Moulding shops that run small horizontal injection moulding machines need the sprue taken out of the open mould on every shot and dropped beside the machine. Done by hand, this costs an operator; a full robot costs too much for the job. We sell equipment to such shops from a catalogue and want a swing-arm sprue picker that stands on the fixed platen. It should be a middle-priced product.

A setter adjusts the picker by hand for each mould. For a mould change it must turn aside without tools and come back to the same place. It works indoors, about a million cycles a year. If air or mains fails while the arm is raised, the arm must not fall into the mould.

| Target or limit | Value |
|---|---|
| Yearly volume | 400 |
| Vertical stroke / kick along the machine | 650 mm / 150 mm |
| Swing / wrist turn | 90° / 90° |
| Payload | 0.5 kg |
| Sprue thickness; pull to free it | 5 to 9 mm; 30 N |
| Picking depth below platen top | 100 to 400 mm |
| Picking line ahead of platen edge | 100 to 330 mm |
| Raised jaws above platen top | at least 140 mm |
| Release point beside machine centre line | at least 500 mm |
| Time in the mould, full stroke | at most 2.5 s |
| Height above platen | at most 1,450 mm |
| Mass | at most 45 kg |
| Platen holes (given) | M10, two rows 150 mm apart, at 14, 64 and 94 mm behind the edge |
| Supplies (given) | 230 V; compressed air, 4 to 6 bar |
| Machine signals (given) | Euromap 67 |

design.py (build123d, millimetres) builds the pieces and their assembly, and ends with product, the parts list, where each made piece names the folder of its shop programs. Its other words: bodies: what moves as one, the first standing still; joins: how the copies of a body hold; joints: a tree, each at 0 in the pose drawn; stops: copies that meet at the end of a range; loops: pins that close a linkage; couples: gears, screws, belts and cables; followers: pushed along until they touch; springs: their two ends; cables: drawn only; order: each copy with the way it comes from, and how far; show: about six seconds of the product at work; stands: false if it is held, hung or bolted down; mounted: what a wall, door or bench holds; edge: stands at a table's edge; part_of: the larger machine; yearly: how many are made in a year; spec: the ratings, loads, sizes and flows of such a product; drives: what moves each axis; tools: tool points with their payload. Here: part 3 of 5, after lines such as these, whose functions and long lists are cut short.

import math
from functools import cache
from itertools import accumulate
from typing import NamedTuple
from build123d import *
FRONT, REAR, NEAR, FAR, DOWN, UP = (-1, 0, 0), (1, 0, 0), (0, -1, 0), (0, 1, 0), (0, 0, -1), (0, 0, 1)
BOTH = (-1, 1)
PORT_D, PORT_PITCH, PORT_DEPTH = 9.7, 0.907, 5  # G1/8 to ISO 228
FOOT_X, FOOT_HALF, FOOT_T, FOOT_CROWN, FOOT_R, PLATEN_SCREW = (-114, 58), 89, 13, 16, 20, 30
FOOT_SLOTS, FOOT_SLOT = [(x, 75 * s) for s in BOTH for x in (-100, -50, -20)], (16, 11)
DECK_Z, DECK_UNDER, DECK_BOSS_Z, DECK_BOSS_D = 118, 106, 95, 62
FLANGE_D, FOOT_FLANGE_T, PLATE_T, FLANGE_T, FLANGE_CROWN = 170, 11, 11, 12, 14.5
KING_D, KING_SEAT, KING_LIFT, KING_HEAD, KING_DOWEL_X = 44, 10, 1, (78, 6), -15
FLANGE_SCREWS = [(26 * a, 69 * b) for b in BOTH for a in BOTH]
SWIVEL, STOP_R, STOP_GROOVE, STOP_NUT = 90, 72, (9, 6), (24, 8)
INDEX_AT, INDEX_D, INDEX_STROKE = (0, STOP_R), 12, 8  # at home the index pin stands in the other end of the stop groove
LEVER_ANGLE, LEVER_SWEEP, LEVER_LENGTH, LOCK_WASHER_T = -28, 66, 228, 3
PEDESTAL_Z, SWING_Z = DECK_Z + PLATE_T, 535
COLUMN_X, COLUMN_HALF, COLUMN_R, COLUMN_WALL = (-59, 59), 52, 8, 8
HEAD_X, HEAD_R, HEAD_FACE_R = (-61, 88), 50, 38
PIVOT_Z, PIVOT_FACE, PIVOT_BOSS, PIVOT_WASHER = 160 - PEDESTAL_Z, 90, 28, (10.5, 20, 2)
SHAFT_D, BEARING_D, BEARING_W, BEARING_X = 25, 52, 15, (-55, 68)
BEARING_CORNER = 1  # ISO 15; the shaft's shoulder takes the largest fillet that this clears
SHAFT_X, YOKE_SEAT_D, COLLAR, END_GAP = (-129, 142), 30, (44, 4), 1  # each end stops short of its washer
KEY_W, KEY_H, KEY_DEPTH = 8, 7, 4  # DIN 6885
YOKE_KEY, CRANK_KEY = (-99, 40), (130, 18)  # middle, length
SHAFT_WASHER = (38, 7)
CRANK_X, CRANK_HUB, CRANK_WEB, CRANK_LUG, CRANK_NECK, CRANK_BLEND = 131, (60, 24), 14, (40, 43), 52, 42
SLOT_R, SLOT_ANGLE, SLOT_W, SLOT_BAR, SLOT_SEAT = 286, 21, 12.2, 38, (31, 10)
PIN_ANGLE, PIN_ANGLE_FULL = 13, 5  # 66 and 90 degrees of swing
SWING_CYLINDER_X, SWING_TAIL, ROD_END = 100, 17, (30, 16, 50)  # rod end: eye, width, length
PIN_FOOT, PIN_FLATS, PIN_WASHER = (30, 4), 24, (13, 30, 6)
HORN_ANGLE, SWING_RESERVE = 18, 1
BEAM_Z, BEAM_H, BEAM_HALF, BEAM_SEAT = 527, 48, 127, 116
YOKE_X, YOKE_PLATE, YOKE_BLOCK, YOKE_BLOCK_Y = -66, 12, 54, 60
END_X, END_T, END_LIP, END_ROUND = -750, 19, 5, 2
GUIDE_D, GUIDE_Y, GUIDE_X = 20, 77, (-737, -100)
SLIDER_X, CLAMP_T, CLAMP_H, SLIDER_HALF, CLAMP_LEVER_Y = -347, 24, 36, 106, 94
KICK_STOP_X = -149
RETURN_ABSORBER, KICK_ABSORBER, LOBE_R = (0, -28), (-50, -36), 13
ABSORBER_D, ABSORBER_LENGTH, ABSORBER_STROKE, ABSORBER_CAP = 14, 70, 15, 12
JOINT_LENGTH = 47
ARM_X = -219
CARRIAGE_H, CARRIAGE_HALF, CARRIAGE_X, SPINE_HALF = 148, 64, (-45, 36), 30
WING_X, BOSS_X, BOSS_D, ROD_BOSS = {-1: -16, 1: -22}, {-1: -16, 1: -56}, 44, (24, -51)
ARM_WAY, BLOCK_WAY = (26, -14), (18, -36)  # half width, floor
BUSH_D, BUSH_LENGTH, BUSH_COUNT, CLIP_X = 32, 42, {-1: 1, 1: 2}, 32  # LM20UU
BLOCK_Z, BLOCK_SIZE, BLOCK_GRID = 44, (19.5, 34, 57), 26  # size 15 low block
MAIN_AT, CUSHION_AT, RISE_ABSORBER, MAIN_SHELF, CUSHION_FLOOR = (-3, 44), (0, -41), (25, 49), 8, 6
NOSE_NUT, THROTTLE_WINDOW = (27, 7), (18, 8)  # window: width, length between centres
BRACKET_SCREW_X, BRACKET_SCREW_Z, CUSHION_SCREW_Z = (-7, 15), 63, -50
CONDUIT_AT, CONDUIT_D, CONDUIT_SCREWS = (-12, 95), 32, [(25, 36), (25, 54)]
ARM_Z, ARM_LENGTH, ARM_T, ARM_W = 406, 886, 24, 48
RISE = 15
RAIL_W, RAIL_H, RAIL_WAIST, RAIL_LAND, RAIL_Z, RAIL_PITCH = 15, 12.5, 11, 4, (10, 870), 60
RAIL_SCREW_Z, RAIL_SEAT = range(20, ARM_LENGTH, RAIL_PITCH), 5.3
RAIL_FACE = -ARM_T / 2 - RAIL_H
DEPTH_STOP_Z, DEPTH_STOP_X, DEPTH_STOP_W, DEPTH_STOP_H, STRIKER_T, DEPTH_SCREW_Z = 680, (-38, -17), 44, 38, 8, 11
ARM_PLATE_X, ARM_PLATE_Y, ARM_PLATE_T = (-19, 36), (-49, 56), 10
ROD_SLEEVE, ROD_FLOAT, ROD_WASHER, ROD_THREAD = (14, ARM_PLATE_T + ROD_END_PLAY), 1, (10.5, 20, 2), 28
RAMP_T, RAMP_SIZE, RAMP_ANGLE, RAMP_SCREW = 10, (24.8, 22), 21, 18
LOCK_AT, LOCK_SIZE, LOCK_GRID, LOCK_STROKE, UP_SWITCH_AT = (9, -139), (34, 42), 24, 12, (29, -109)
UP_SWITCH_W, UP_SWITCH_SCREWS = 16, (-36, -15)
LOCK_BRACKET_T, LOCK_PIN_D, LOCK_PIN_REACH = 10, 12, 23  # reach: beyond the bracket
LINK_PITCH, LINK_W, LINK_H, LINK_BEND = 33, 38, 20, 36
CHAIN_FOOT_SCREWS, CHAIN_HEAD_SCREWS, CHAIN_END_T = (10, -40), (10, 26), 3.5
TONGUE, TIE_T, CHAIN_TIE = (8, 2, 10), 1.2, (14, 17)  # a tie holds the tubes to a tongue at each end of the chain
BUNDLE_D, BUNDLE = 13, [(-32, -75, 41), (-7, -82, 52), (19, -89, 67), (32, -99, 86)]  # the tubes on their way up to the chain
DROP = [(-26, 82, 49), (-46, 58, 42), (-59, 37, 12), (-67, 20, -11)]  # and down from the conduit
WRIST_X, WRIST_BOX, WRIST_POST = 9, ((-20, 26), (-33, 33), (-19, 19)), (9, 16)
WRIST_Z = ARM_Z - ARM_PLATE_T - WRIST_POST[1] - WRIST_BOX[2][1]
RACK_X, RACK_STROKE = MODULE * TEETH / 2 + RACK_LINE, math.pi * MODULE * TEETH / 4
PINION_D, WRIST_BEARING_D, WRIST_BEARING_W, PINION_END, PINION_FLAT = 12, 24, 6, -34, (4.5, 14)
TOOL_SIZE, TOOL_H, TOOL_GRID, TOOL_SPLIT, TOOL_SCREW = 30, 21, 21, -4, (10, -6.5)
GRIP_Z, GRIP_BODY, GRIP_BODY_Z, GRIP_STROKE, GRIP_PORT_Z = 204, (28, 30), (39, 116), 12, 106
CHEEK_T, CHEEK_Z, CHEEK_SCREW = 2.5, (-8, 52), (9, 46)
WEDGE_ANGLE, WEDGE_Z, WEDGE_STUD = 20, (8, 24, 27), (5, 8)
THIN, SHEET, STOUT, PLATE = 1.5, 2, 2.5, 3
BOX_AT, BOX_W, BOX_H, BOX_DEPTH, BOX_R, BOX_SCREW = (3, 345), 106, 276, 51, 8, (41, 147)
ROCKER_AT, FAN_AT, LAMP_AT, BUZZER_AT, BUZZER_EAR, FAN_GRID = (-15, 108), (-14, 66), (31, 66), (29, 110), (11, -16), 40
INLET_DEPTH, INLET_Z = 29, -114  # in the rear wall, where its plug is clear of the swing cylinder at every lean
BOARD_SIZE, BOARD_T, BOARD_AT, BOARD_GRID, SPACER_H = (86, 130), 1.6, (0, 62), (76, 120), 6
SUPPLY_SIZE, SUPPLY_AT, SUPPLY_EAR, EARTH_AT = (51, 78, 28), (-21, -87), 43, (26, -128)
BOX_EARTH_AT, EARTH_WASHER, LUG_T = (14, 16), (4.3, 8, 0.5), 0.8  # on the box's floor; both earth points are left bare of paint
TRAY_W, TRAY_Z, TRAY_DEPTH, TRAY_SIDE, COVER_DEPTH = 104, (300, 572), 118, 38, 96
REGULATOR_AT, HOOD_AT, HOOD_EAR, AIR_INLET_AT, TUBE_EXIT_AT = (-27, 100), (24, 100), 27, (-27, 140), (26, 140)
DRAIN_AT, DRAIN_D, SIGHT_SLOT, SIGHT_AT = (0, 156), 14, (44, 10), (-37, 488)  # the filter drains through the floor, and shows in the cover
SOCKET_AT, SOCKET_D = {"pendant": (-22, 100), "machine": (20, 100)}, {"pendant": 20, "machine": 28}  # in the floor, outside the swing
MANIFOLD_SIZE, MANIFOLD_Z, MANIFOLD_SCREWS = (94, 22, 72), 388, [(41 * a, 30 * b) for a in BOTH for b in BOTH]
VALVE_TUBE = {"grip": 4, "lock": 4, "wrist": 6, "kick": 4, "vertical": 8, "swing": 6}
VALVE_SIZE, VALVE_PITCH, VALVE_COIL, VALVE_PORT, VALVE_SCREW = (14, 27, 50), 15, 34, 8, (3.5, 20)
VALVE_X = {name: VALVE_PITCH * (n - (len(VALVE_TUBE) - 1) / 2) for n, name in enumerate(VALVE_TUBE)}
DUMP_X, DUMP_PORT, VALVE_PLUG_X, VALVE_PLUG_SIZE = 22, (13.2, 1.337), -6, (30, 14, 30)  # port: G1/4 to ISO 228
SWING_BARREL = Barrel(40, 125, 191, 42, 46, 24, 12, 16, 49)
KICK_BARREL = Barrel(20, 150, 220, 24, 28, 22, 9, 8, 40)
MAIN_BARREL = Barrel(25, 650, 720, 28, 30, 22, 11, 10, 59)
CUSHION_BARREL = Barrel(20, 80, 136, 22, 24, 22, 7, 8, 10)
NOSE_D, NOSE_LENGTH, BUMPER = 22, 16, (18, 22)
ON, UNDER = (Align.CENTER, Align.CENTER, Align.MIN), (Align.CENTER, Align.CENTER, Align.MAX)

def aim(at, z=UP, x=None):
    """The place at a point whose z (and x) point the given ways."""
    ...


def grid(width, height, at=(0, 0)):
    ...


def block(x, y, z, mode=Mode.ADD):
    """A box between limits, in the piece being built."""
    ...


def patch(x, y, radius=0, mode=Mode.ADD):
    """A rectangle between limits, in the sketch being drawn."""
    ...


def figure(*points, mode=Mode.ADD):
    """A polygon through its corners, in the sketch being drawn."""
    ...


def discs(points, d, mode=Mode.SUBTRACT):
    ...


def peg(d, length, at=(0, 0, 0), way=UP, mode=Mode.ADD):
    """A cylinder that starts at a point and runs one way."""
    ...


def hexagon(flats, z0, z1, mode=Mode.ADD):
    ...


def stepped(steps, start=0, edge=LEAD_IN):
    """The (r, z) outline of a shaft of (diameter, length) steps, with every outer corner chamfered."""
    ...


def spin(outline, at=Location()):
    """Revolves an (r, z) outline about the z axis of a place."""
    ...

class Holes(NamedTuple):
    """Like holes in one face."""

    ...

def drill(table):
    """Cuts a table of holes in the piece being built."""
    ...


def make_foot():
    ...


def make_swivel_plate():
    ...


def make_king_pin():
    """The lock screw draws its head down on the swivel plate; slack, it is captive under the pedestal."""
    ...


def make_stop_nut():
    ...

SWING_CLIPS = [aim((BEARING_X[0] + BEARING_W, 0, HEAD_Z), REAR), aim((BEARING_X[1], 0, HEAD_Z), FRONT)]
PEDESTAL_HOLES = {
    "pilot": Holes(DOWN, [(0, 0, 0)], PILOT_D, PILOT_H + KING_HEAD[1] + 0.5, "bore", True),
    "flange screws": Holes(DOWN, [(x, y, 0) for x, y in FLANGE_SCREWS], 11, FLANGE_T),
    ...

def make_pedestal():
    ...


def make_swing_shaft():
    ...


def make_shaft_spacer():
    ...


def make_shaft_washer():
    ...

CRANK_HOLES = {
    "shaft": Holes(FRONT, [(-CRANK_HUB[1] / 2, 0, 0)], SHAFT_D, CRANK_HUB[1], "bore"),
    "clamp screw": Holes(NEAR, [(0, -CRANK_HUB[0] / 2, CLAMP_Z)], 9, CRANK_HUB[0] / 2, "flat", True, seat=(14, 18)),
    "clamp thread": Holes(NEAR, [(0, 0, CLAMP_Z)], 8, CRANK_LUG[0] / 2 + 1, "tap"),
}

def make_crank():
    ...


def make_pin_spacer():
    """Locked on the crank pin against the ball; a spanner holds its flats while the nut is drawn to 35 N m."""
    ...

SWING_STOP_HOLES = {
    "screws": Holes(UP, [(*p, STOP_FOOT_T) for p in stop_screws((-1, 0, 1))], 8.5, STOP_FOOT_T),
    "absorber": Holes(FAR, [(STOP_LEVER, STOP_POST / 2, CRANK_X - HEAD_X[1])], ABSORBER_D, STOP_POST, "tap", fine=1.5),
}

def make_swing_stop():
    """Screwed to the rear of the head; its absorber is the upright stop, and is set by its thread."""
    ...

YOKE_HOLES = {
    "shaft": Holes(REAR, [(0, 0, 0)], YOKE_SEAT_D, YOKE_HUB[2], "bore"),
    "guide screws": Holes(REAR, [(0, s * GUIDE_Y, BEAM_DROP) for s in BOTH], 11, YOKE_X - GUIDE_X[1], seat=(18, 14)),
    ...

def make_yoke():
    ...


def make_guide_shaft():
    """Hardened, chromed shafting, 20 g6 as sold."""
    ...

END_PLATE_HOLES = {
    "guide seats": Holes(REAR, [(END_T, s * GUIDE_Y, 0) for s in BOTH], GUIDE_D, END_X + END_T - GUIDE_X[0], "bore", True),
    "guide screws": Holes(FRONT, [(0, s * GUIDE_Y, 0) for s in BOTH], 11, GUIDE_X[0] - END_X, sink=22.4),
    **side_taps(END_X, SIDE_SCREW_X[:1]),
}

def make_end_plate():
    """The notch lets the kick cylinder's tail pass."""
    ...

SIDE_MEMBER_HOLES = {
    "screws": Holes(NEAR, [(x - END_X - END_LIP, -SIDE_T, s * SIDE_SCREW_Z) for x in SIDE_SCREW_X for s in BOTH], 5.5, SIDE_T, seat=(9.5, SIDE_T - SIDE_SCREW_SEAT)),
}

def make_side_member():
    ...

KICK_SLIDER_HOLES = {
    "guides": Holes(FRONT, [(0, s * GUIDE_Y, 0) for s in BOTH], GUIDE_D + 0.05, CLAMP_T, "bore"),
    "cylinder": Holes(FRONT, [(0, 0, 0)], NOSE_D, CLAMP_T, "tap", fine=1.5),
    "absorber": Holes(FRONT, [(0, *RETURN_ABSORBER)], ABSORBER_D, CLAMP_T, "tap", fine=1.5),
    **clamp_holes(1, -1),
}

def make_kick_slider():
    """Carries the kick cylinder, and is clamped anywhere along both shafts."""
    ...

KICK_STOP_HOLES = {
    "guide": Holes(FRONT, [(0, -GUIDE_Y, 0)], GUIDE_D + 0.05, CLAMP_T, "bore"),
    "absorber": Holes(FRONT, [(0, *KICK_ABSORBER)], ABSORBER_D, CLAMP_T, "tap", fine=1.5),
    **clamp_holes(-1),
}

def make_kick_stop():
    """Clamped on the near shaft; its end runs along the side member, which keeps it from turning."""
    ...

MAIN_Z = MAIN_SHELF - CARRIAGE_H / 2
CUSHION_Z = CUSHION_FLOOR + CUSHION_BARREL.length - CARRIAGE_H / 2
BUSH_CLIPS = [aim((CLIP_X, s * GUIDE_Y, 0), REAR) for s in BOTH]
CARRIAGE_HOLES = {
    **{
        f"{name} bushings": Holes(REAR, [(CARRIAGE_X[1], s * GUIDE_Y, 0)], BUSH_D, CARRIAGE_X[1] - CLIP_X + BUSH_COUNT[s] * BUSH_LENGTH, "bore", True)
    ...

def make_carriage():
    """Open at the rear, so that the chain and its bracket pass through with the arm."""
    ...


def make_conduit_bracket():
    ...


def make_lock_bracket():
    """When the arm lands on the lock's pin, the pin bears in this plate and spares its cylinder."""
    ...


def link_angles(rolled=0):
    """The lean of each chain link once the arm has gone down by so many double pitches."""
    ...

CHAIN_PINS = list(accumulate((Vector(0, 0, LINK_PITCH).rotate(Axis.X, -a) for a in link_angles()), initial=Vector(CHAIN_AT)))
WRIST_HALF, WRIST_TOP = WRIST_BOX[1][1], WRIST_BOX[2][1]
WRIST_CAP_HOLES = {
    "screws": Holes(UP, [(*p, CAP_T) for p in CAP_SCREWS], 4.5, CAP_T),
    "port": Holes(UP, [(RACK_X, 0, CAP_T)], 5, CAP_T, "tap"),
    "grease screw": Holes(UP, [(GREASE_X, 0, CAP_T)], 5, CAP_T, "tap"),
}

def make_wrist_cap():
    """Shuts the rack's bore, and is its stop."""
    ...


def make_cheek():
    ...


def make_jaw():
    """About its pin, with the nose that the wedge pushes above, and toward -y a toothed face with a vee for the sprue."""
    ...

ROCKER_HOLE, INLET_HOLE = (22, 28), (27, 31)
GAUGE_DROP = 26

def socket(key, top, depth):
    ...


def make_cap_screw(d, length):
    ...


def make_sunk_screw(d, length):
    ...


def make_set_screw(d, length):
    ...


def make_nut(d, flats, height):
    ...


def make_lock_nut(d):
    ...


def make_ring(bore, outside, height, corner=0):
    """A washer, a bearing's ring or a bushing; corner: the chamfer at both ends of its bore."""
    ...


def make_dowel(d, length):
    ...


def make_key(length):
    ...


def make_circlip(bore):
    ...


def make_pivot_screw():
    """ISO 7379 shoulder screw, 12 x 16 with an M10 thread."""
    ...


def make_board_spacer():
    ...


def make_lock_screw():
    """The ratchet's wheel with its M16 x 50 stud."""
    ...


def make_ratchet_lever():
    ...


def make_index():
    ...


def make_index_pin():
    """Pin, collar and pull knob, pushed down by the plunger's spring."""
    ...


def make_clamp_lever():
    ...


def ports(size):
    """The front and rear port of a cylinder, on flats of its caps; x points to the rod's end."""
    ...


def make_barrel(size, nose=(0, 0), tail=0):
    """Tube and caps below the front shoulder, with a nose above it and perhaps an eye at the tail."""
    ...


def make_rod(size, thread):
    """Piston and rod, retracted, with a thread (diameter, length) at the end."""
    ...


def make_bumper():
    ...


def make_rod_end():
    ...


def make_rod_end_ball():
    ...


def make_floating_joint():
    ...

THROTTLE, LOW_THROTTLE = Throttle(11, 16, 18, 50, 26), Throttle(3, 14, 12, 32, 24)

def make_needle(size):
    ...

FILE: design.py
@cache
def make_throttle(size, tube):
    with BuildPart() as banjo:
        spin(stepped([(size.d, size.body)], size.hexagon))
        spin(stepped([(tube + 3, 12), (tube + 5, size.reach - 12)]), aim((0, 0, size.mouth[2]), REAR))
        Hole(PORT_D / 2)
        peg(tube + 0.2, 10, size.mouth, FRONT, Mode.SUBTRACT)
    return banjo.part


PILOT_MOUTH = (18, 0, THROTTLE.mouth[2])


def make_check_throttle():
    """The banjo at the main cylinder's lower port; the check valve's pilot port lies opposite its mouth."""
    x, _, z = PILOT_MOUTH
    with BuildPart() as banjo:
        add(make_throttle(THROTTLE, VALVE_TUBE["vertical"]))
        peg(8, x - 6, (-x, 0, z), REAR)
        peg(4.2, 10, (-x, 0, z), REAR, Mode.SUBTRACT)
    return banjo.part


ELBOW_MOUTH = (16, 0, 9)


@cache
def make_elbow(tube, mouths=(1,)):
    """With a mouth toward +x; a tee has another toward -x."""
    x, _, z = ELBOW_MOUTH
    with BuildPart() as elbow:
        spin(stepped([(5, 4), (11, 15)], -4))
        for extra, mode in ((4, Mode.ADD), (0.2, Mode.SUBTRACT)):
            for s in mouths:
                peg(tube + extra, x, (s * x, 0, z), (-s, 0, 0), mode)
        peg(2, 13, (0, 0, -4), mode=Mode.SUBTRACT)
    return elbow.part


def make_grip_fitting():
    with BuildPart() as fitting:
        spin(stepped([(5, 4), (8, 12)], -4))
        hexagon(8, 0, 5)
        Hole(1)
        peg(4.2, 9, (0, 0, 3), mode=Mode.SUBTRACT)
    return fitting.part


@cache
def make_absorber():
    with BuildPart() as body:
        spin(stepped([(ABSORBER_D, ABSORBER_LENGTH)], -ABSORBER_LENGTH))
        peg(4.1, 10, way=DOWN, mode=Mode.SUBTRACT)
        peg(9, ABSORBER_STROKE + 8, (0, 0, -10), DOWN, Mode.SUBTRACT)
    return body.part


@cache
def make_plunger():
    """The absorber's piston, rod and cap, pushed home."""
    with BuildPart() as plunger:
        spin(stepped([(8.9, 8), (4, ABSORBER_STROKE + 10), (12, ABSORBER_CAP)], -ABSORBER_STROKE - 18))
    return plunger.part


def rail_section(play=0):
    with BuildSketch() as section:
        patch((RAIL_FACE - play, -ARM_T / 2), (-RAIL_W / 2 - play, RAIL_W / 2 + play))
        for s in BOTH:
            patch((RAIL_FACE + RAIL_LAND + play, -ARM_T / 2 - RAIL_LAND), (s * (RAIL_WAIST / 2 + play), s * RAIL_W), mode=Mode.SUBTRACT)
    return section.sketch


RAIL_HOLES = {"screws": Holes(FRONT, [(RAIL_FACE, 0, z) for z in RAIL_SCREW_Z], 4.5, RAIL_H, seat=(7.5, RAIL_SEAT))}


def make_rail():
    with BuildPart() as rail:
        extrude(Pos(0, 0, RAIL_Z[0]) * rail_section(), RAIL_Z[1] - RAIL_Z[0], dir=UP)
        drill(RAIL_HOLES)
    return rail.part


GUIDE_BLOCK_HOLES = {"screws": Holes(FRONT, [(BLOCK_WAY[1], *p) for p in grid(BLOCK_GRID, BLOCK_GRID)], 4, 6, "tap", True)}


@cache
def make_guide_block():
    with BuildPart() as guide:
        with BuildSketch():
            patch((BLOCK_WAY[1], BLOCK_WAY[1] + BLOCK_SIZE[0]), (-BLOCK_SIZE[1] / 2, BLOCK_SIZE[1] / 2), 1)
            add(rail_section(0.03), mode=Mode.SUBTRACT)
        extrude(amount=BLOCK_SIZE[2] / 2, both=True)
        drill(GUIDE_BLOCK_HOLES)
    return guide.part


LOCK_CYLINDER_HOLES = {
    "screws": Holes(UP, [(*p, LOCK_SIZE[1]) for p in grid(LOCK_GRID, LOCK_GRID)], 4.3, LOCK_SIZE[1], seat=(7.4, 6)),
    "port": Holes(FRONT, [(-LOCK_SIZE[0] / 2, 0, 8)], 5, 5, "tap"),
}


def make_lock_cylinder():
    width, length = LOCK_SIZE
    with BuildPart() as body:
        with BuildSketch():
            RectangleRounded(width, width, 4)
            with PolarLocations(width / 2, 3, -90, 270):  # switch grooves
                Rectangle(6, 5, mode=Mode.SUBTRACT)
        extrude(amount=length)
        peg(20, LOCK_STROKE + 8, (0, 0, 10), mode=Mode.SUBTRACT)
        Hole(6.05)
        drill(LOCK_CYLINDER_HOLES)
    return body.part


def make_lock_pin():
    """Pin, piston and pull knob, pushed out by the cylinder's spring."""
    with BuildPart() as pin:
        out = LOCK_BRACKET_T + LOCK_PIN_REACH
        spin(stepped([(LOCK_PIN_D, out + 10), (19.9, 8), (LOCK_PIN_D, LOCK_SIZE[1] - 16), (15, 9), (26, 9), (8, 3)], -out, 1))
        hexagon(16, LOCK_SIZE[1] + 3, LOCK_SIZE[1] + 8)
        socket(3, LOCK_SIZE[1] + 23, 2.5)
    return pin.part


GRIP_PISTON_Z, SWITCH_GROOVE, GRIP_SWITCH_T = (66, 82), (8, 6, 2.5), 4.5  # groove: y, width, depth
GRIP_CYLINDER_HOLES = {
    "tool screws": Holes(UP, [(*p, GRIP_BODY_Z[1]) for p in grid(TOOL_GRID, TOOL_GRID)], 3, 8, "tap", True),
    **{f"{name} cheek": Holes(out, [(out[0] * GRIP_BODY[0] / 2, s * CHEEK_SCREW[0], CHEEK_SCREW[1]) for s in BOTH], 3, 7, "tap", True) for name, out in (("front", FRONT), ("rear", REAR))},
    "port": Holes(REAR, [(GRIP_BODY[0] / 2, 0, GRIP_PORT_Z)], 5, 5, "tap"),
    "switch": Holes(FRONT, [(SWITCH_GROOVE[2] - GRIP_BODY[0] / 2, SWITCH_GROOVE[0], GRIP_PORT_Z - 6)], 3, 7, "tap", True),
}


def make_grip_cylinder():
    y, width, depth = SWITCH_GROOVE
    with BuildPart() as body:
        with BuildSketch(Plane.XY.offset(GRIP_BODY_Z[0])):
            RectangleRounded(*GRIP_BODY, 2)
        extrude(amount=GRIP_BODY_Z[1] - GRIP_BODY_Z[0])
        for s in BOTH:
            block((-GRIP_BODY[0] / 2, depth - GRIP_BODY[0] / 2), (s * y - width / 2, s * y + width / 2), (CHEEK_Z[1], GRIP_PORT_Z), Mode.SUBTRACT)
        peg(20, GRIP_PISTON_Z[1] - GRIP_PISTON_Z[0] + GRIP_STROKE, (0, 0, GRIP_PISTON_Z[0]), mode=Mode.SUBTRACT)
        peg(10.1, GRIP_PISTON_Z[0], mode=Mode.SUBTRACT)
        drill(GRIP_CYLINDER_HOLES)
    return body.part


GRIP_ROD_HOLES = {"wedge": Holes(DOWN, [(0, 0, WEDGE_Z[2])], WEDGE_STUD[0], WEDGE_STUD[1] + 2, "tap", True)}


def make_grip_rod():
    with BuildPart() as rod:
        spin(stepped([(10, GRIP_PISTON_Z[0] - WEDGE_Z[2]), (19.9, GRIP_PISTON_Z[1] - GRIP_PISTON_Z[0])], WEDGE_Z[2]))
        drill(GRIP_ROD_HOLES)
    return rod.part


def make_grip_switch():
    """Set in its slot so that it is off when the jaws shut on nothing."""
    with BuildPart() as switch:
        with BuildSketch():
            patch((-SWITCH_GROOVE[1] / 2, SWITCH_GROOVE[1] / 2), (-4.5, 26), 1)
            SlotCenterToCenter(3, 3.2, rotation=90, mode=Mode.SUBTRACT)
        extrude(amount=GRIP_SWITCH_T)
    return switch.part


@cache
def make_band(size, d, t):
    """A band t thick that holds a switch or tube, d across, to the +x side of a cylinder."""
    apart = (size.tube_d + d) / 2
    with BuildPart() as band:
        with BuildSketch():
            for grow, mode in ((t, Mode.ADD), (0, Mode.SUBTRACT)):
                big, small = size.tube_d / 2 + grow, d / 2 + grow
                cos = (big - small) / apart
                sin = math.sqrt(1 - cos**2)
                figure(*((x + r * cos, s * r * sin) for s in BOTH for x, r in ((0, big), (apart, small))[::s]), mode=mode)
                discs([(0, 0)], 2 * big, mode)
                discs([(apart, 0)], 2 * small, mode)
            patch((apart + (d + t) / 2, apart + d / 2 + 4 * t), (-2, 2))
        extrude(amount=3.5, both=True)
    return band.part


REED_D, REED_LENGTH = 7, 24


@cache
def make_reed_switch():
    with BuildPart() as switch:
        spin(stepped([(REED_D, REED_LENGTH)], -REED_LENGTH / 2))
    return switch.part


def stroke_ends(size, side):
    """The bands of a cylinder's switches, retracted and extended: against a cap each lies over the piston, and its lead leaves away from the cap."""
    inset = size.cap + REED_LENGTH / 2
    return aim((0, 0, inset - size.length), UP, side), aim((0, 0, -inset), DOWN, side)


@cache
def make_earth_lug():
    with BuildPart() as lug:
        with BuildSketch():
            Circle(4.5)
            patch((0, 9), (-2, 2))
        extrude(amount=LUG_T)
        block((8, 14), (-2, 2), (0, 4))
        Hole(2.15)
    return lug.part


UP_SWITCH_Z = (-13 - LOCK_BRACKET_T, 16 - LOCK_BRACKET_T)  # its face is 2 mm from the flag


def make_up_switch():
    with BuildPart() as switch:
        with BuildSketch(Plane.XY.offset(UP_SWITCH_Z[0])):
            RectangleRounded(UP_SWITCH_W, UP_SWITCH_W, 1)
        extrude(amount=UP_SWITCH_Z[1] - UP_SWITCH_Z[0])
        with BuildSketch():
            patch((UP_SWITCH_SCREWS[0] - 7, 0), (-7, 7), 2)
            discs([(x, 0) for x in UP_SWITCH_SCREWS], 4.5)
        extrude(amount=SHEET)
    return switch.part


LEAD_D, COUPLING_LENGTH = 3, 40


@cache
def make_coupling():
    """A keyed M8 plug in its socket, on a switch's lead."""
    with BuildPart() as coupling:
        spin(stepped([(6, 5), (8, 11), (9.5, COUPLING_LENGTH - 32), (8, 11), (6, 5)], -COUPLING_LENGTH / 2))
        Hole(LEAD_D / 2)
    return coupling.part


LINK_INNER, LINK_OUTER, LINK_PIN = (14, 16.4), (16.6, LINK_W / 2), 6


def link_ears(z, toward, male):
    """The side plates at one end of a chain link: inner ones with pins, or outer ones with eyes."""
    x, half = LINK_INNER if male else LINK_OUTER, LINK_H / 2
    for s, way in zip(BOTH, (FRONT, REAR)):
        peg(LINK_H, x[1] - x[0], (s * x[0], 0, z), way)
        block((s * x[0], s * x[1]), (-half, half), (z, z + toward * (half + 1)))
        block((s * LINK_INNER[0], s * LINK_OUTER[1]), (-half, half), (z + toward * (half + 1), z + toward * LINK_PITCH / 2))
        peg(LINK_PIN + 0.2 * (not male), LINK_OUTER[1] - x[0], (s * x[0], 0, z), way, Mode.ADD if male else Mode.SUBTRACT)


@cache
def make_chain_link():
    half, inside = LINK_H / 2, LINK_INNER[0]
    with BuildPart() as link:
        link_ears(0, 1, False)
        link_ears(LINK_PITCH, -1, True)
        for s in BOTH:
            block((-inside, inside), (s * half, s * (half - 2)), (half + 1, LINK_PITCH - half - 1))
        block((0.3 - inside, inside - 0.3), (-half, 2 - half), (3, LINK_PITCH - 3))
    return link.part


CHAIN_ANCHOR_HOLES = {"screws": Holes(NEAR, [(s * CHAIN_FOOT_SCREWS[0], -LINK_H / 2, CHAIN_FOOT_SCREWS[1]) for s in BOTH], 4.5, CHAIN_END_T)}
CHAIN_HEAD_T = CHAIN_PINS[-1].Y + ARM_W / 2 - STOUT
CHAIN_HEAD_HOLES = {"screws": Holes(NEAR, [(s * CHAIN_HEAD_SCREWS[0], CHAIN_HEAD_T - CHAIN_END_T, CHAIN_HEAD_SCREWS[1]) for s in BOTH], 4.5, CHAIN_END_T)}
ANCHOR_END, HEAD_END = CHAIN_FOOT_SCREWS[1] - 9, CHAIN_HEAD_SCREWS[1] + 6
ANCHOR_TONGUE, HEAD_TONGUE = aim((0, CHAIN_END_T - LINK_H / 2, ANCHOR_END), DOWN), Pos(0, CHAIN_HEAD_T - CHAIN_END_T, HEAD_END)


def tongue(at):
    with Locations(at):
        Box(*TONGUE, align=(Align.CENTER, Align.MIN, Align.MIN))


@cache
def make_tie(width, height, radius):
    """A cable tie drawn round a bundle of that section."""
    with BuildPart() as tie:
        with BuildSketch():
            RectangleRounded(width + 2 * TIE_T, height + 2 * TIE_T, radius + TIE_T)
            patch((0, width / 2 + 4), (-2, 2))
            RectangleRounded(width, height, radius, mode=Mode.SUBTRACT)
        extrude(amount=2.4, both=True)
    return tie.part


def make_chain_anchor():
    with BuildPart() as anchor:
        link_ears(0, -1, True)
        for s in BOTH:
            block((s * LINK_INNER[0], s * LINK_OUTER[1]), (-LINK_H / 2, LINK_H / 2), (-LINK_PITCH / 2, CHAIN_FOOT_SCREWS[1] + 7))
        block((-LINK_OUTER[1], LINK_OUTER[1]), (-LINK_H / 2, CHAIN_END_T - LINK_H / 2), (ANCHOR_END, -LINK_PITCH / 2))
        tongue(ANCHOR_TONGUE)
        drill(CHAIN_ANCHOR_HOLES)
    return anchor.part


def make_chain_head():
    with BuildPart() as head:
        link_ears(0, 1, False)
        block((-LINK_OUTER[1], LINK_OUTER[1]), (CHAIN_HEAD_T - CHAIN_END_T, CHAIN_HEAD_T), (LINK_H / 2 + 3, HEAD_END))
        tongue(HEAD_TONGUE)
        drill(CHAIN_HEAD_HOLES)
    return head.part


GLAND_H = 36


def make_conduit_gland():
    with BuildPart() as gland:
        spin(stepped([(CONDUIT_D, 12), (CONDUIT_D + 6, GLAND_H)], -12))
        hexagon(CONDUIT_D + 8, 0, 5)
        Hole(13.5)
        peg(CONDUIT_D + 0.5, 24, (0, 0, GLAND_H), DOWN, Mode.SUBTRACT)
    return gland.part


HOOD_HOLES = {
    "screws": Holes(DOWN, [(0, s * HOOD_EAR, 0) for s in BOTH], 4, 7, "tap"),
    "clamp screws": Holes(NEAR, [(10 * s, -25, 22) for s in BOTH], 5, 9, "tap"),
}


def make_conduit_hood():
    with BuildPart() as hood:
        with BuildSketch():
            RectangleRounded(44, 42, 6)
        extrude(amount=GLAND_H, taper=3)
        with BuildSketch():
            SlotCenterToCenter(2 * HOOD_EAR, 12, rotation=90)
        extrude(amount=7)
        for at in HOOD_HOLES["clamp screws"].at:
            peg(12, 7, at, FAR)
        Hole(14.5)
        peg(CONDUIT_D + 0.5, 24, (0, 0, GLAND_H), DOWN, Mode.SUBTRACT)
        drill(HOOD_HOLES)
    return hood.part


MANIFOLD_HOLES = {
    "screws": Holes(UP, [(*p, MANIFOLD_SIZE[1]) for p in MANIFOLD_SCREWS], 4.5, MANIFOLD_SIZE[1], seat=(8, 5)),
    "valve screws": Holes(UP, [(x + s * VALVE_SCREW[0], s * VALVE_SCREW[1], MANIFOLD_SIZE[1]) for x in VALVE_X.values() for s in BOTH], 3, 10, "tap", True),
    "supply": Holes(FAR, [(-DUMP_X, MANIFOLD_SIZE[2] / 2, MANIFOLD_SIZE[1] / 2)], DUMP_PORT[0], 9, "tap", fine=DUMP_PORT[1]),
    "exhaust": Holes(FAR, [(32, MANIFOLD_SIZE[2] / 2, MANIFOLD_SIZE[1] / 2)], 4.2, 7),
}
VALVE_SOCKET, VALVE_SOCKET_SIZE = aim((-VALVE_PLUG_X, MANIFOLD_SIZE[2] / 2, MANIFOLD_SIZE[1] / 2), FAR), (25, 8, 6)


def socket_shell(mode=Mode.ADD):
    """The keyed shell of the manifold's socket."""
    with BuildSketch() as shell:
        Trapezoid(*VALVE_SOCKET_SIZE[:2], 80)
    return extrude(shell.sketch, VALVE_SOCKET_SIZE[2], mode=mode)


def make_manifold():
    """The valves plug into it; it has one socket for all coils, and a silencer on each exhaust."""
    width, height, length = MANIFOLD_SIZE
    with BuildPart() as manifold:
        Box(width, length, height, align=ON)
        for s in BOTH:
            spin([(7, 0), (7, 5), (6, 5), (4, 20)], aim((36 * s, -length / 2, height / 2), NEAR))
        add(VALVE_SOCKET * socket_shell(Mode.PRIVATE))
        drill(MANIFOLD_HOLES)
    return manifold.part


def make_valve_plug():
    with BuildPart() as plug:
        Box(*VALVE_PLUG_SIZE, align=ON)
        chamfer(plug.edges().filter_by(Axis.Y).group_by(Axis.Z)[-1], 8)
        socket_shell(Mode.SUBTRACT)
    return plug.part


DUMP_VALVE_HOLES, DUMP_COIL = {"inlet": Holes(UP, [(0, 0, 35)], 10.2, 14)}, (-17, 0, 54)


def make_dump_valve():
    """Screws into the manifold's supply port, and vents it through a built-in silencer."""
    with BuildPart() as valve:
        spin(stepped([(DUMP_PORT[0], 8), (15, 35)], -8))
        hexagon(17, 0, 4)
        block((-24, 10), (-10, 10), (4, 30))
        block((DUMP_COIL[0] - 6.5, DUMP_COIL[0] + 6.5), (-9, 9), (30, DUMP_COIL[2]))
        drill(DUMP_VALVE_HOLES)
    return valve.part


VALVE_HOLES = {"screws": Holes(UP, [(s * VALVE_SCREW[0], s * VALVE_SCREW[1], VALVE_SIZE[1]) for s in BOTH], 3.3, VALVE_SIZE[1])}


def make_valve(tube, coils=2, outlets=BOTH):
    """With a push-in port for that tube at each outlet."""
    width, height, length = VALVE_SIZE
    with BuildPart() as valve:
        Box(width, length, height, align=ON)
        for s in BOTH[:coils]:
            block((0.5 - width / 2, width / 2 - 0.5), (s * length / 2, s * (length / 2 + VALVE_COIL)), (2, height - 3))
        for s in outlets:
            peg(tube + 5, 5, (0, s * VALVE_PORT, height))
            peg(tube + 0.2, 12, (0, s * VALVE_PORT, height + 5), DOWN, Mode.SUBTRACT)
        drill(VALVE_HOLES)
    return valve.part


REGULATOR_HOLES = {
    "outlet": Holes(REAR, [(20, -8, -GAUGE_DROP - 8)], 10.2, 10),
    "inlet": Holes(DOWN, [(0, 27, -56)], 10.2, 10),
    "drain": Holes(FAR, [(0, 16, -111)], 6.2, 10),
    "cushion feed": Holes(REAR, [(20, 10, -GAUGE_DROP - 16)], 4.2, 8),
    "switch": Holes(NEAR, [(0, -20, -GAUGE_DROP)], PORT_D, 8, "tap", fine=PORT_PITCH),
}


def make_regulator():
    """Filter-regulator with gauge, automatic drain and push-in ports; its knob stands through the roof."""
    with BuildPart() as unit:
        with BuildSketch():
            RectangleRounded(40, 40, 4)
        extrude(amount=-56)
        spin([(4, -116), (4, -108), (12, -106), (17, -98), (17, -56), (15, -56), (15, 10), (13.5, 10), (12, 36), (10, 38)])
        peg(30, 26, (0, 20, -GAUGE_DROP), FAR)
        peg(9, 21, REGULATOR_HOLES["drain"].at[0], NEAR)
        block((-9, 9), (20, 35), (-56, -44))
        drill(REGULATOR_HOLES)
    return unit.part


def make_pressure_switch():
    with BuildPart() as switch:
        spin(stepped([(PORT_D, 6), (20, 22)], -6))
        hexagon(21, 0, 6)
    return switch.part


def make_air_inlet():
    with BuildPart() as inlet:
        spin(stepped([(20, 18), (18, 10)], -18))
        hexagon(24, 0, 6)
        Hole(5.1)
    return inlet.part


def make_drain_outlet():
    with BuildPart() as outlet:
        spin(stepped([(DRAIN_D, 14), (12, 9)], -14))
        hexagon(17, 0, 5)
        Hole(3.1)
    return outlet.part


def snap_in(hole, depth):
    """The body, bezel and barbs of a part that snaps into the control box's sheet."""
    Box(hole[0] - 0.2, hole[1] - 0.2, depth, align=UNDER)
    Box(hole[0] + 3, hole[1] + 3, 2, align=ON)
    with BuildSketch(Plane.YZ) as barbs:
        figure(*((s * y, z) for s in BOTH for y, z in ((hole[1] / 2 + 0.5, -THIN - 0.1), (hole[1] / 2 - 0.5, -9))[::s]))
    extrude(barbs.sketch, 4, both=True)


def make_rocker_switch():
    with BuildPart() as switch:
        snap_in(ROCKER_HOLE, 18)
        with BuildSketch(Plane.YZ):
            figure((-11, 2), (-11, 3), (0, 3.5), (11, 7), (11, 2))
        extrude(amount=8.5, both=True)
    return switch.part


def make_mains_inlet():
    """IEC 60320 C14 with a fuse drawer."""
    with BuildPart() as inlet:
        snap_in(INLET_HOLE, 18)
        block((-12, 12), (-3, 13), (-14, 2), Mode.SUBTRACT)
    return inlet.part


SOCKET_BACK = 25


def make_socket(d):
    """With a key in its mouth, and a back shell that the cable enters from the side."""
    with BuildPart() as receptacle:
        spin(stepped([(d - 4, SOCKET_BACK - 11), (d, 11), (d + 5, 2), (d, 8)], -SOCKET_BACK))
        peg(d - 4, 9, (0, 0, 1), mode=Mode.SUBTRACT)
        block((d / 2 - 3.5, d / 2 - 1.5), (-1, 1), (1, 9))
    return receptacle.part


def make_lamp():
    with BuildPart() as lamp:
        spin([(8, -20), (8, 0), (10.5, 0), (10.5, 4), (8, 4), (8, 9), (5, 12)])
    return lamp.part


FAN_HOLES = {"screws": Holes(UP, [(*p, 0) for p in grid(FAN_GRID, FAN_GRID)], 3, 10, "tap")}


def make_fan():
    with BuildPart() as fan:
        with BuildSketch():
            RectangleRounded(50, 50, 4)
            Circle(23.5, mode=Mode.SUBTRACT)
            Circle(11)
            with PolarLocations(17, 7):
                Rectangle(15, 8)
        extrude(amount=-10)
        drill(FAN_HOLES)
    return fan.part


BUZZER_HOLES = {"screws": Holes(UP, [(s * BUZZER_EAR[0], s * BUZZER_EAR[1], 0) for s in BOTH], 3, 7, "tap")}


def make_buzzer():
    with BuildPart() as buzzer:
        peg(30, 14, way=DOWN)
        with BuildSketch():
            SlotCenterPoint((0, 0), BUZZER_EAR, 8)
        extrude(amount=-7)
        drill(BUZZER_HOLES)
    return buzzer.part


def make_power_supply():
    with BuildPart() as supply:
        Box(*SUPPLY_SIZE, align=ON)
        with BuildSketch():
            Rectangle(SUPPLY_SIZE[0], 2 * SUPPLY_EAR + 8)
            discs([(-18 * s, SUPPLY_EAR * s) for s in BOTH], 3.4)
        extrude(amount=1)
    return supply.part


# ---------------------------------------------------------------- Places

FOOT = Pos(0, 0, PLATEN_SCREW - FOOT_T)
DECK, SWIVEL_LOCK, PEDESTAL, SWING, BEAM = (FOOT * Pos(0, 0, z) for z in (DECK_Z, DECK_BOSS_Z - LOCK_WASHER_T, PEDESTAL_Z, SWING_Z, BEAM_Z))
CRANK, YOKE, END_PLATE = SWING * Pos(CRANK_X, 0, 0), SWING * Pos(YOKE_X, 0, 0), BEAM * Pos(END_X, 0, 0)
SHAFT_ENDS = [SWING * aim((SHAFT_X[0] - END_GAP, 0, 0), FRONT), SWING * aim((SHAFT_X[1] + END_GAP, 0, 0), REAR)]
SWING_STOP = SWING * aim((HEAD_X[1], 0, 0), REAR) * Rot(0, 0, -HORN_ANGLE)
INDEX = PEDESTAL * Pos(*INDEX_AT, FLANGE_T)
PIVOT = PEDESTAL * Pos(SWING_CYLINDER_X, 0, PIVOT_Z) * Rot(PIN_ANGLE, 0, 0)
SWING_CYLINDER = PIVOT * aim((0, 0, SWING_TAIL + SWING_BARREL.length), UP, FAR)
CRANK_PIN = PIVOT * aim((0, 0, SLOT_R), REAR)
PIN_WASHER_Z = CRANK_X + SLOT_SEAT[1] / 2 - SWING_CYLINDER_X
SWING_BANDS = [SWING_CYLINDER * at for at in stroke_ends(SWING_BARREL, FAR)]
SWING_SWITCHES = [at * Pos((SWING_BARREL.tube_d + REED_D) / 2, 0, 0) for at in SWING_BANDS]
SIDES = [BEAM * Rot(turn, 0, 0) * Pos(END_X + END_LIP, -BEAM_SEAT, 0) for turn in (0, 180)]
SLIDER, KICK_STOP = BEAM * Pos(SLIDER_X, 0, 0), BEAM * Pos(KICK_STOP_X, 0, 0)
KICK_CYLINDER = SLIDER * aim((0, 0, 0), REAR, UP)
KICK_BAND = KICK_CYLINDER * stroke_ends(KICK_BARREL, NEAR)[0]  # the retracted end is the same at every setting of the kick stop
KICK_SWITCH = KICK_BAND * Pos((KICK_BARREL.tube_d + REED_D) / 2, 0, 0)
CARRIAGE, ARM = BEAM * Pos(ARM_X, 0, 0), FOOT * Pos(ARM_X, 0, ARM_Z)
KICK_JOINT = CARRIAGE * aim((ROD_BOSS[1], 0, 0), FRONT)
MAIN_CYLINDER, CUSHION = CARRIAGE * aim((*MAIN_AT, MAIN_Z), DOWN, FRONT), CARRIAGE * aim((*CUSHION_AT, CUSHION_Z), UP, FRONT)
CARRIAGE_SIDE = CARRIAGE * aim((0, -CARRIAGE_HALF, 0), NEAR)
LOCK, UP_SWITCH = CARRIAGE_SIDE * Pos(*LOCK_AT, LOCK_BRACKET_T), CARRIAGE_SIDE * Pos(*UP_SWITCH_AT, LOCK_BRACKET_T)
GLAND = CARRIAGE * Pos(*CONDUIT_AT, CARRIAGE_H / 2 + PLATE)
LINKS = [CARRIAGE * Pos(pin) * Rot(-lean, 0, 0) for pin, lean in zip(CHAIN_PINS, [*link_angles(), 180])]

CHAIN_TIES = [at * Pos(0, TONGUE[1] - CHAIN_TIE[1] / 2, TONGUE[2] / 2) for at in (LINKS[0] * ANCHOR_TONGUE, LINKS[-1] * HEAD_TONGUE)]
BUNDLE_TIES = [CARRIAGE * Plane(at, z_dir=Vector(after) - before).location for run in (BUNDLE, DROP) for before, at, after in zip(run, run[1:], run[2:])]
ABSORBERS = [  # of the kick's return, the kick, the rise and the swing's return
    CARRIAGE * aim((CARRIAGE_X[0] - ABSORBER_CAP, *RETURN_ABSORBER), REAR),
    CARRIAGE * aim((CARRIAGE_X[1] + ABSORBER_CAP + ABSORBER_STROKE, *KICK_ABSORBER), FRONT),
    ARM * aim((*RISE_ABSORBER, RISE + ABSORBER_CAP), DOWN),
    PEDESTAL * Pos(CRANK_X, 0, PIVOT_Z) * Rot(-HORN_ANGLE, 0, 0) * aim((0, 0, SLOT_R + SLOT_BAR / 2 + ABSORBER_CAP), DOWN),
]
ABSORBER_NUTS = [
    SLIDER * aim((CLAMP_T, *RETURN_ABSORBER), REAR),
    KICK_STOP * aim((CLAMP_T, *KICK_ABSORBER), REAR),
    CARRIAGE * CARRIAGE_HOLES["absorber"].places()[0],
    SWING_STOP * SWING_STOP_HOLES["absorber"].places()[0],
]
ARM_PLATE, DEPTH_STOP = ARM * Pos(0, 0, -ARM_PLATE_T), ARM * Pos(0, 0, DEPTH_STOP_Z)
ROD_FOOT, LOCK_RAMP = ARM_PLATE * Pos(*MAIN_AT, 0), ARM * aim((LOCK_AT[0] - RAMP_T / 2, ARM_PLATE_Y[0], 0), REAR)
WRIST, GRIP = (FOOT * Pos(ARM_X + WRIST_X, 0, z) for z in (WRIST_Z, GRIP_Z))
WRIST_CAPS = [WRIST * aim((0, out[1] * WRIST_HALF, 0), out) for out in (NEAR, FAR)]
RACK = WRIST * aim((RACK_X, -WRIST_HALF, 0), FAR)
TOOL = GRIP * Pos(0, 0, GRIP_BODY_Z[1] + TOOL_H)
TOOL_CLAMP = TOOL * aim((-PINION_FLAT[0], 0, TOOL_SCREW[1]), FRONT)
BOX = FOOT * aim((BOX_AT[0], THIN - COLUMN_HALF - BOX_DEPTH, BOX_AT[1]), NEAR)
BOX_FLOOR = BOX * Pos(0, 0, THIN - BOX_DEPTH)
BOARD = BOX_FLOOR * Pos(*BOARD_AT, SPACER_H)
INLET = BOX * aim((BOX_W / 2, INLET_Z, THIN - INLET_DEPTH), REAR, FAR)
EARTHS = [BOX_FLOOR * aim((*EARTH_AT, 0), UP, FAR), BOX_FLOOR * aim((BOX_EARTH_AT[0], THIN - BOX_H / 2, BOX_EARTH_AT[1]), FAR, UP)]
LUGS = [at * Pos(0, 0, EARTH_WASHER[2]) for at in EARTHS]
TRAY = FOOT * aim((0, COLUMN_HALF + SHEET, TRAY_Z[0]), NEAR)
MANIFOLD = FOOT * aim((0, COLUMN_HALF + SHEET, MANIFOLD_Z), FAR, FRONT)
VALVES = {name: MANIFOLD * Pos(-x, 0, MANIFOLD_SIZE[1]) for name, x in VALVE_X.items()}
REGULATOR, HOOD, AIR_INLET = FOOT * Pos(*REGULATOR_AT, TRAY_Z[1] - SHEET), FOOT * Pos(*HOOD_AT, TRAY_Z[1]), FOOT * aim((*AIR_INLET_AT, TRAY_Z[0]), DOWN)
TUBE_EXIT = FOOT * Pos(*TUBE_EXIT_AT, TRAY_Z[0] + SHEET)
DRAIN, VALVE_PLUG = FOOT * aim((*DRAIN_AT, TRAY_Z[0]), DOWN), MANIFOLD * VALVE_SOCKET
SOCKETS = {name: FOOT * aim((*at, TRAY_Z[0]), DOWN) for name, at in SOCKET_AT.items()}
COUPLINGS = {  # beside each switch that travels
    "grip": ARM * aim((56, 10, -26), DOWN), "kick": SLIDER * aim((-68, 32, 3), FRONT), "arm up": CARRIAGE * aim((-24, -66, -48), DOWN),
}


def seats(frame, holes, lift=0):
    """The places of the screws or fittings in those holes of a piece."""
    return [frame * at for at in holes.places(lift)]


def throttles(frame, size, *turns):
    return [frame * port * Rot(0, 0, turn) for port, turn in zip(ports(size), turns)]


SWING_THROTTLES = throttles(SWING_CYLINDER, SWING_BARREL, 180, 0)
KICK_THROTTLES = throttles(KICK_CYLINDER, KICK_BARREL, 180, 0)
MAIN_THROTTLES = throttles(MAIN_CYLINDER, MAIN_BARREL, 180, 0)
CUSHION_THROTTLES = throttles(CUSHION, CUSHION_BARREL, 180, 0)
WRIST_ELBOWS = [seats(cap, WRIST_CAP_HOLES["port"])[0] * Rot(0, 0, turn) for cap, turn in zip(WRIST_CAPS, (25, -25))]
LOCK_TEE = seats(LOCK, LOCK_CYLINDER_HOLES["port"])[0]
GRIP_FITTING, GRIP_SWITCH = (seats(GRIP, GRIP_CYLINDER_HOLES[name])[0] for name in ("port", "switch"))
PRESSURE_SWITCH = seats(REGULATOR, REGULATOR_HOLES["switch"])[0]
DUMP_VALVE = seats(MANIFOLD, MANIFOLD_HOLES["supply"])[0]
MAIN_TIE_Z, KICK_TIE_X = (662, 810, 939, 1073), (-415, -497)

if __name__ == "__main__":
    shaft_washer, guide_shaft, side_member, wrist_cap = make_shaft_washer(), make_guide_shaft(), make_side_member(), make_wrist_cap()
    cheek, jaw, board_spacer = make_cheek(), make_jaw(), make_board_spacer()
    assembly = Compound(children=[
        FOOT * make_foot(),  # Foot-1
        *[FOOT * Pos(*FOOT_SLOTS[i], FOOT_T) * make_cap_screw(10, PLATEN_SCREW) for i in (2, 3)],  # Platen screw
        DECK * Pos(KING_DOWEL_X, 0, -KING_SEAT - 7) * make_dowel(6, 16),  # King pin dowel-1
        DECK * make_swivel_plate(),  # Swivel plate-1
        DECK * Pos(0, 0, KING_LIFT - KING_SEAT) * make_king_pin(),  # King pin-1
        SWIVEL_LOCK * make_ring(17, 30, LOCK_WASHER_T),  # Swivel washer-1
        SWIVEL_LOCK * make_lock_screw(),  # Swivel screw-1
        SWIVEL_LOCK * Pos(0, 0, -7) * Rot(0, 0, LEVER_ANGLE) * make_ratchet_lever(),  # Ratchet lever-1
        PEDESTAL * make_pedestal(),  # Pedestal-1
        *[PEDESTAL * Pos(*p, FLANGE_T) * make_cap_screw(10, 22) for p in FLANGE_SCREWS],  # Flange screw
        DECK * Pos(-STOP_R, 0, 35) * make_set_screw(8, 40),  # Swivel stop screw-1
        PEDESTAL * Pos(-STOP_R, 0, FLANGE_T) * make_stop_nut(),  # Stop nut-1
        INDEX * make_index(),  # Index-1
        INDEX * make_index_pin(),  # Index pin-1
        *[PEDESTAL * at * make_circlip(BEARING_D) for at in SWING_CLIPS],  # Swing circlip
        SWING * aim((0, 0, 0), REAR) * make_swing_shaft(),  # Swing shaft-1
        *[SWING * aim((x, 0, 0), REAR) * make_ring(SHAFT_D, 33.6, BEARING_W, BEARING_CORNER) for x in BEARING_X],  # Swing bearing inner ring
        *[SWING * aim((x, 0, 0), REAR) * make_ring(33.8, BEARING_D, BEARING_W) for x in BEARING_X],  # Swing bearing outer ring
        SWING * aim((BEARING_X[1] + BEARING_W, 0, 0), REAR) * make_shaft_spacer(),  # Shaft spacer-1
        SWING_STOP * make_swing_stop(),  # Swing stop-1
        *[at * make_cap_screw(8, 25) for at in seats(SWING_STOP, SWING_STOP_HOLES["screws"])],  # Swing stop screw
        SWING * Pos(YOKE_KEY[0], 0, KEY_DEPTH - YOKE_SEAT_D / 2) * make_key(YOKE_KEY[1]),  # Yoke key-1
        SWING * Pos(CRANK_KEY[0], 0, KEY_DEPTH - SHAFT_D / 2) * make_key(CRANK_KEY[1]),  # Crank key-1
        *[end * shaft_washer for end in SHAFT_ENDS],  # Shaft washer
        *[end * Pos(0, 0, SHAFT_WASHER[1]) * make_sunk_screw(10, 25) for end in SHAFT_ENDS],  # Shaft screw
        CRANK * make_crank(),  # Crank-1
        seats(CRANK, CRANK_HOLES["clamp screw"])[0] * make_cap_screw(8, 30),  # Crank screw-1
        SWING_CYLINDER * make_barrel(SWING_BARREL, (30, 16), SWING_TAIL),  # Swing cylinder-1
        SWING_CYLINDER * Pos(0, 0, SWING_RESERVE) * make_rod(SWING_BARREL, (12, 30)),  # Swing rod-1
        seats(PEDESTAL, PEDESTAL_HOLES["cylinder pivot"])[0] * make_ring(*PIVOT_WASHER),  # Pivot washer-1
        seats(PEDESTAL, PEDESTAL_HOLES["cylinder pivot"], PIVOT_WASHER[2])[0] * make_pivot_screw(),  # Pivot screw-1
        PIVOT * Pos(0, 0, SLOT_R - ROD_END[2] - 6) * make_nut(12, 18, 6),  # Swing rod nut-1
        PIVOT * Pos(0, 0, SLOT_R) * make_rod_end(),  # Rod end-1
        CRANK_PIN * make_rod_end_ball(),  # Rod end ball-1
        CRANK_PIN * Pos(0, 0, ROD_END[1] / 2) * make_pin_spacer(),  # Pin spacer-1
        CRANK_PIN * aim((0, 0, -ROD_END[1] / 2), DOWN) * make_cap_screw(12, 70),  # Crank pin-1
        CRANK_PIN * Pos(0, 0, PIN_WASHER_Z) * make_ring(*PIN_WASHER),  # Crank pin washer-1
        CRANK_PIN * Pos(0, 0, PIN_WASHER_Z + PIN_WASHER[2]) * make_lock_nut(12),  # Crank pin nut-1
        *[at * make_needle(THROTTLE) for at in SWING_THROTTLES],  # Swing needle
        *[at * make_throttle(THROTTLE, VALVE_TUBE["swing"]) for at in SWING_THROTTLES],  # Swing throttle
        *[at * make_reed_switch() for at in (*SWING_SWITCHES, KICK_SWITCH)],  # Reed switch
        *[at * make_band(SWING_BARREL, REED_D, 0.5) for at in SWING_BANDS],  # Swing band
        YOKE * make_yoke(),  # Yoke-1
        *[BEAM * aim((GUIDE_X[0], s * GUIDE_Y, 0), REAR) * guide_shaft for s in BOTH],  # Guide shaft
        *[at * make_cap_screw(10, 35) for at in seats(YOKE, YOKE_HOLES["guide screws"])],  # Yoke screw
        END_PLATE * make_end_plate(),  # End plate-1
        *[at * make_sunk_screw(10, 30) for at in seats(END_PLATE, END_PLATE_HOLES["guide screws"])],  # End plate screw
        *[at * side_member for at in SIDES],  # Side member
        *[at * make_cap_screw(5, 16) for side in SIDES for at in seats(side, SIDE_MEMBER_HOLES["screws"])],  # Side screw
        KICK_STOP * make_kick_stop(),  # Kick stop-1
        SLIDER * make_kick_slider(),  # Kick slider-1
        seats(SLIDER, KICK_SLIDER_HOLES["lever screw"])[0] * Rot(0, 0, 110) * make_clamp_lever(),  # Clamp lever-1
        seats(KICK_STOP, KICK_STOP_HOLES["lever screw"])[0] * make_clamp_lever(),  # Clamp lever-2
        seats(SLIDER, KICK_SLIDER_HOLES["lever screw"])[1] * Rot(0, 0, -115) * make_clamp_lever(),  # Clamp lever-3
        *[at * make_absorber() for at in ABSORBERS],  # Absorber
        *[at * Pos(0, 0, out) * make_plunger() for at, out in zip(ABSORBERS, (0, ABSORBER_STROKE, RISE, 0))],  # Absorber plunger
        *[at * make_nut(ABSORBER_D, 21, 7) for at in ABSORBER_NUTS],  # Absorber nut
        KICK_CYLINDER * make_barrel(KICK_BARREL, (NOSE_D, NOSE_LENGTH)),  # Kick cylinder-1
        KICK_CYLINDER * make_rod(KICK_BARREL, (8, 20)),  # Kick rod-1
        KICK_JOINT * make_floating_joint(),  # Floating joint-1
        KICK_JOINT * Pos(0, 0, JOINT_LENGTH) * make_nut(8, 13, 4),  # Kick rod nut-1
        *[at * make_needle(LOW_THROTTLE) for at in KICK_THROTTLES],  # Kick needle
        *[at * make_throttle(LOW_THROTTLE, VALVE_TUBE["kick"]) for at in KICK_THROTTLES],  # Kick throttle
        KICK_BAND * make_band(KICK_BARREL, REED_D, 0.5),  # Kick band-1
        *[BEAM * aim((x, 0, 0), REAR, (0, -1, 1)) * make_band(KICK_BARREL, 10, TIE_T) for x in KICK_TIE_X],  # Kick tie
        CARRIAGE * make_carriage(),  # Carriage-1
        *[CARRIAGE * aim((CLIP_X - k * BUSH_LENGTH, s * GUIDE_Y, 0), FRONT) * make_ring(GUIDE_D + 0.06, BUSH_D, BUSH_LENGTH) for s in BOTH for k in range(BUSH_COUNT[s])],  # Ball bushing
        *[CARRIAGE * at * make_circlip(BUSH_D) for at in BUSH_CLIPS],  # Bushing circlip
        *[CARRIAGE * Pos(0, 0, s * BLOCK_Z) * make_guide_block() for s in BOTH],  # Guide block
        *[at * make_cap_screw(4, 10) for at in seats(CARRIAGE, CARRIAGE_HOLES["block screws"])],  # Block screw
        MAIN_CYLINDER * make_barrel(MAIN_BARREL, (NOSE_D, NOSE_LENGTH)),  # Main cylinder-1
        MAIN_CYLINDER * Pos(0, 0, RISE) * make_rod(MAIN_BARREL, (10, ROD_THREAD)),  # Main rod-1
        MAIN_CYLINDER * Pos(0, 0, MAIN_SHELF) * make_nut(NOSE_D, *NOSE_NUT),  # Nose nut-1
        MAIN_THROTTLES[0] * make_needle(THROTTLE),  # Check needle-1
        MAIN_THROTTLES[0] * make_check_throttle(),  # Check throttle-1
        MAIN_THROTTLES[1] * make_needle(THROTTLE),  # Main needle-1
        MAIN_THROTTLES[1] * make_throttle(THROTTLE, VALVE_TUBE["vertical"]),  # Main throttle-1
        *[FOOT * aim((ARM_X + MAIN_AT[0], MAIN_AT[1], z), UP, FRONT) * make_band(MAIN_BARREL, 10, TIE_T) for z in MAIN_TIE_Z],  # Main tie
        CUSHION * make_barrel(CUSHION_BARREL),  # Cushion cylinder-1
        CUSHION * Pos(0, 0, CUSHION_BARREL.stroke) * make_rod(CUSHION_BARREL, (8, 10)),  # Cushion rod-1
        CUSHION * Pos(0, 0, CUSHION_BARREL.stroke) * make_bumper(),  # Cushion cap-1
        CARRIAGE * aim((CUSHION_AT[0], CUSHION_AT[1] - CUSHION_BARREL.cap_d / 2 - 10, CUSHION_SCREW_Z), NEAR) * make_set_screw(5, 10),  # Cushion screw-1
        *[at * make_needle(THROTTLE) for at in CUSHION_THROTTLES],  # Cushion needle
        *[at * make_throttle(THROTTLE, 4) for at in CUSHION_THROTTLES],  # Cushion throttle
        CARRIAGE * Pos(0, 0, CARRIAGE_H / 2) * make_conduit_bracket(),  # Conduit bracket-1
        *[at * make_cap_screw(5, 12) for at in seats(CARRIAGE, CARRIAGE_HOLES["conduit bracket"], PLATE)],  # Conduit bracket screw
        GLAND * make_conduit_gland(),  # Conduit gland-1
        GLAND * Pos(0, 0, -PLATE - 7) * make_nut(CONDUIT_D, 41, 7),  # Gland nut-1
        CARRIAGE_SIDE * make_lock_bracket(),  # Lock bracket-1
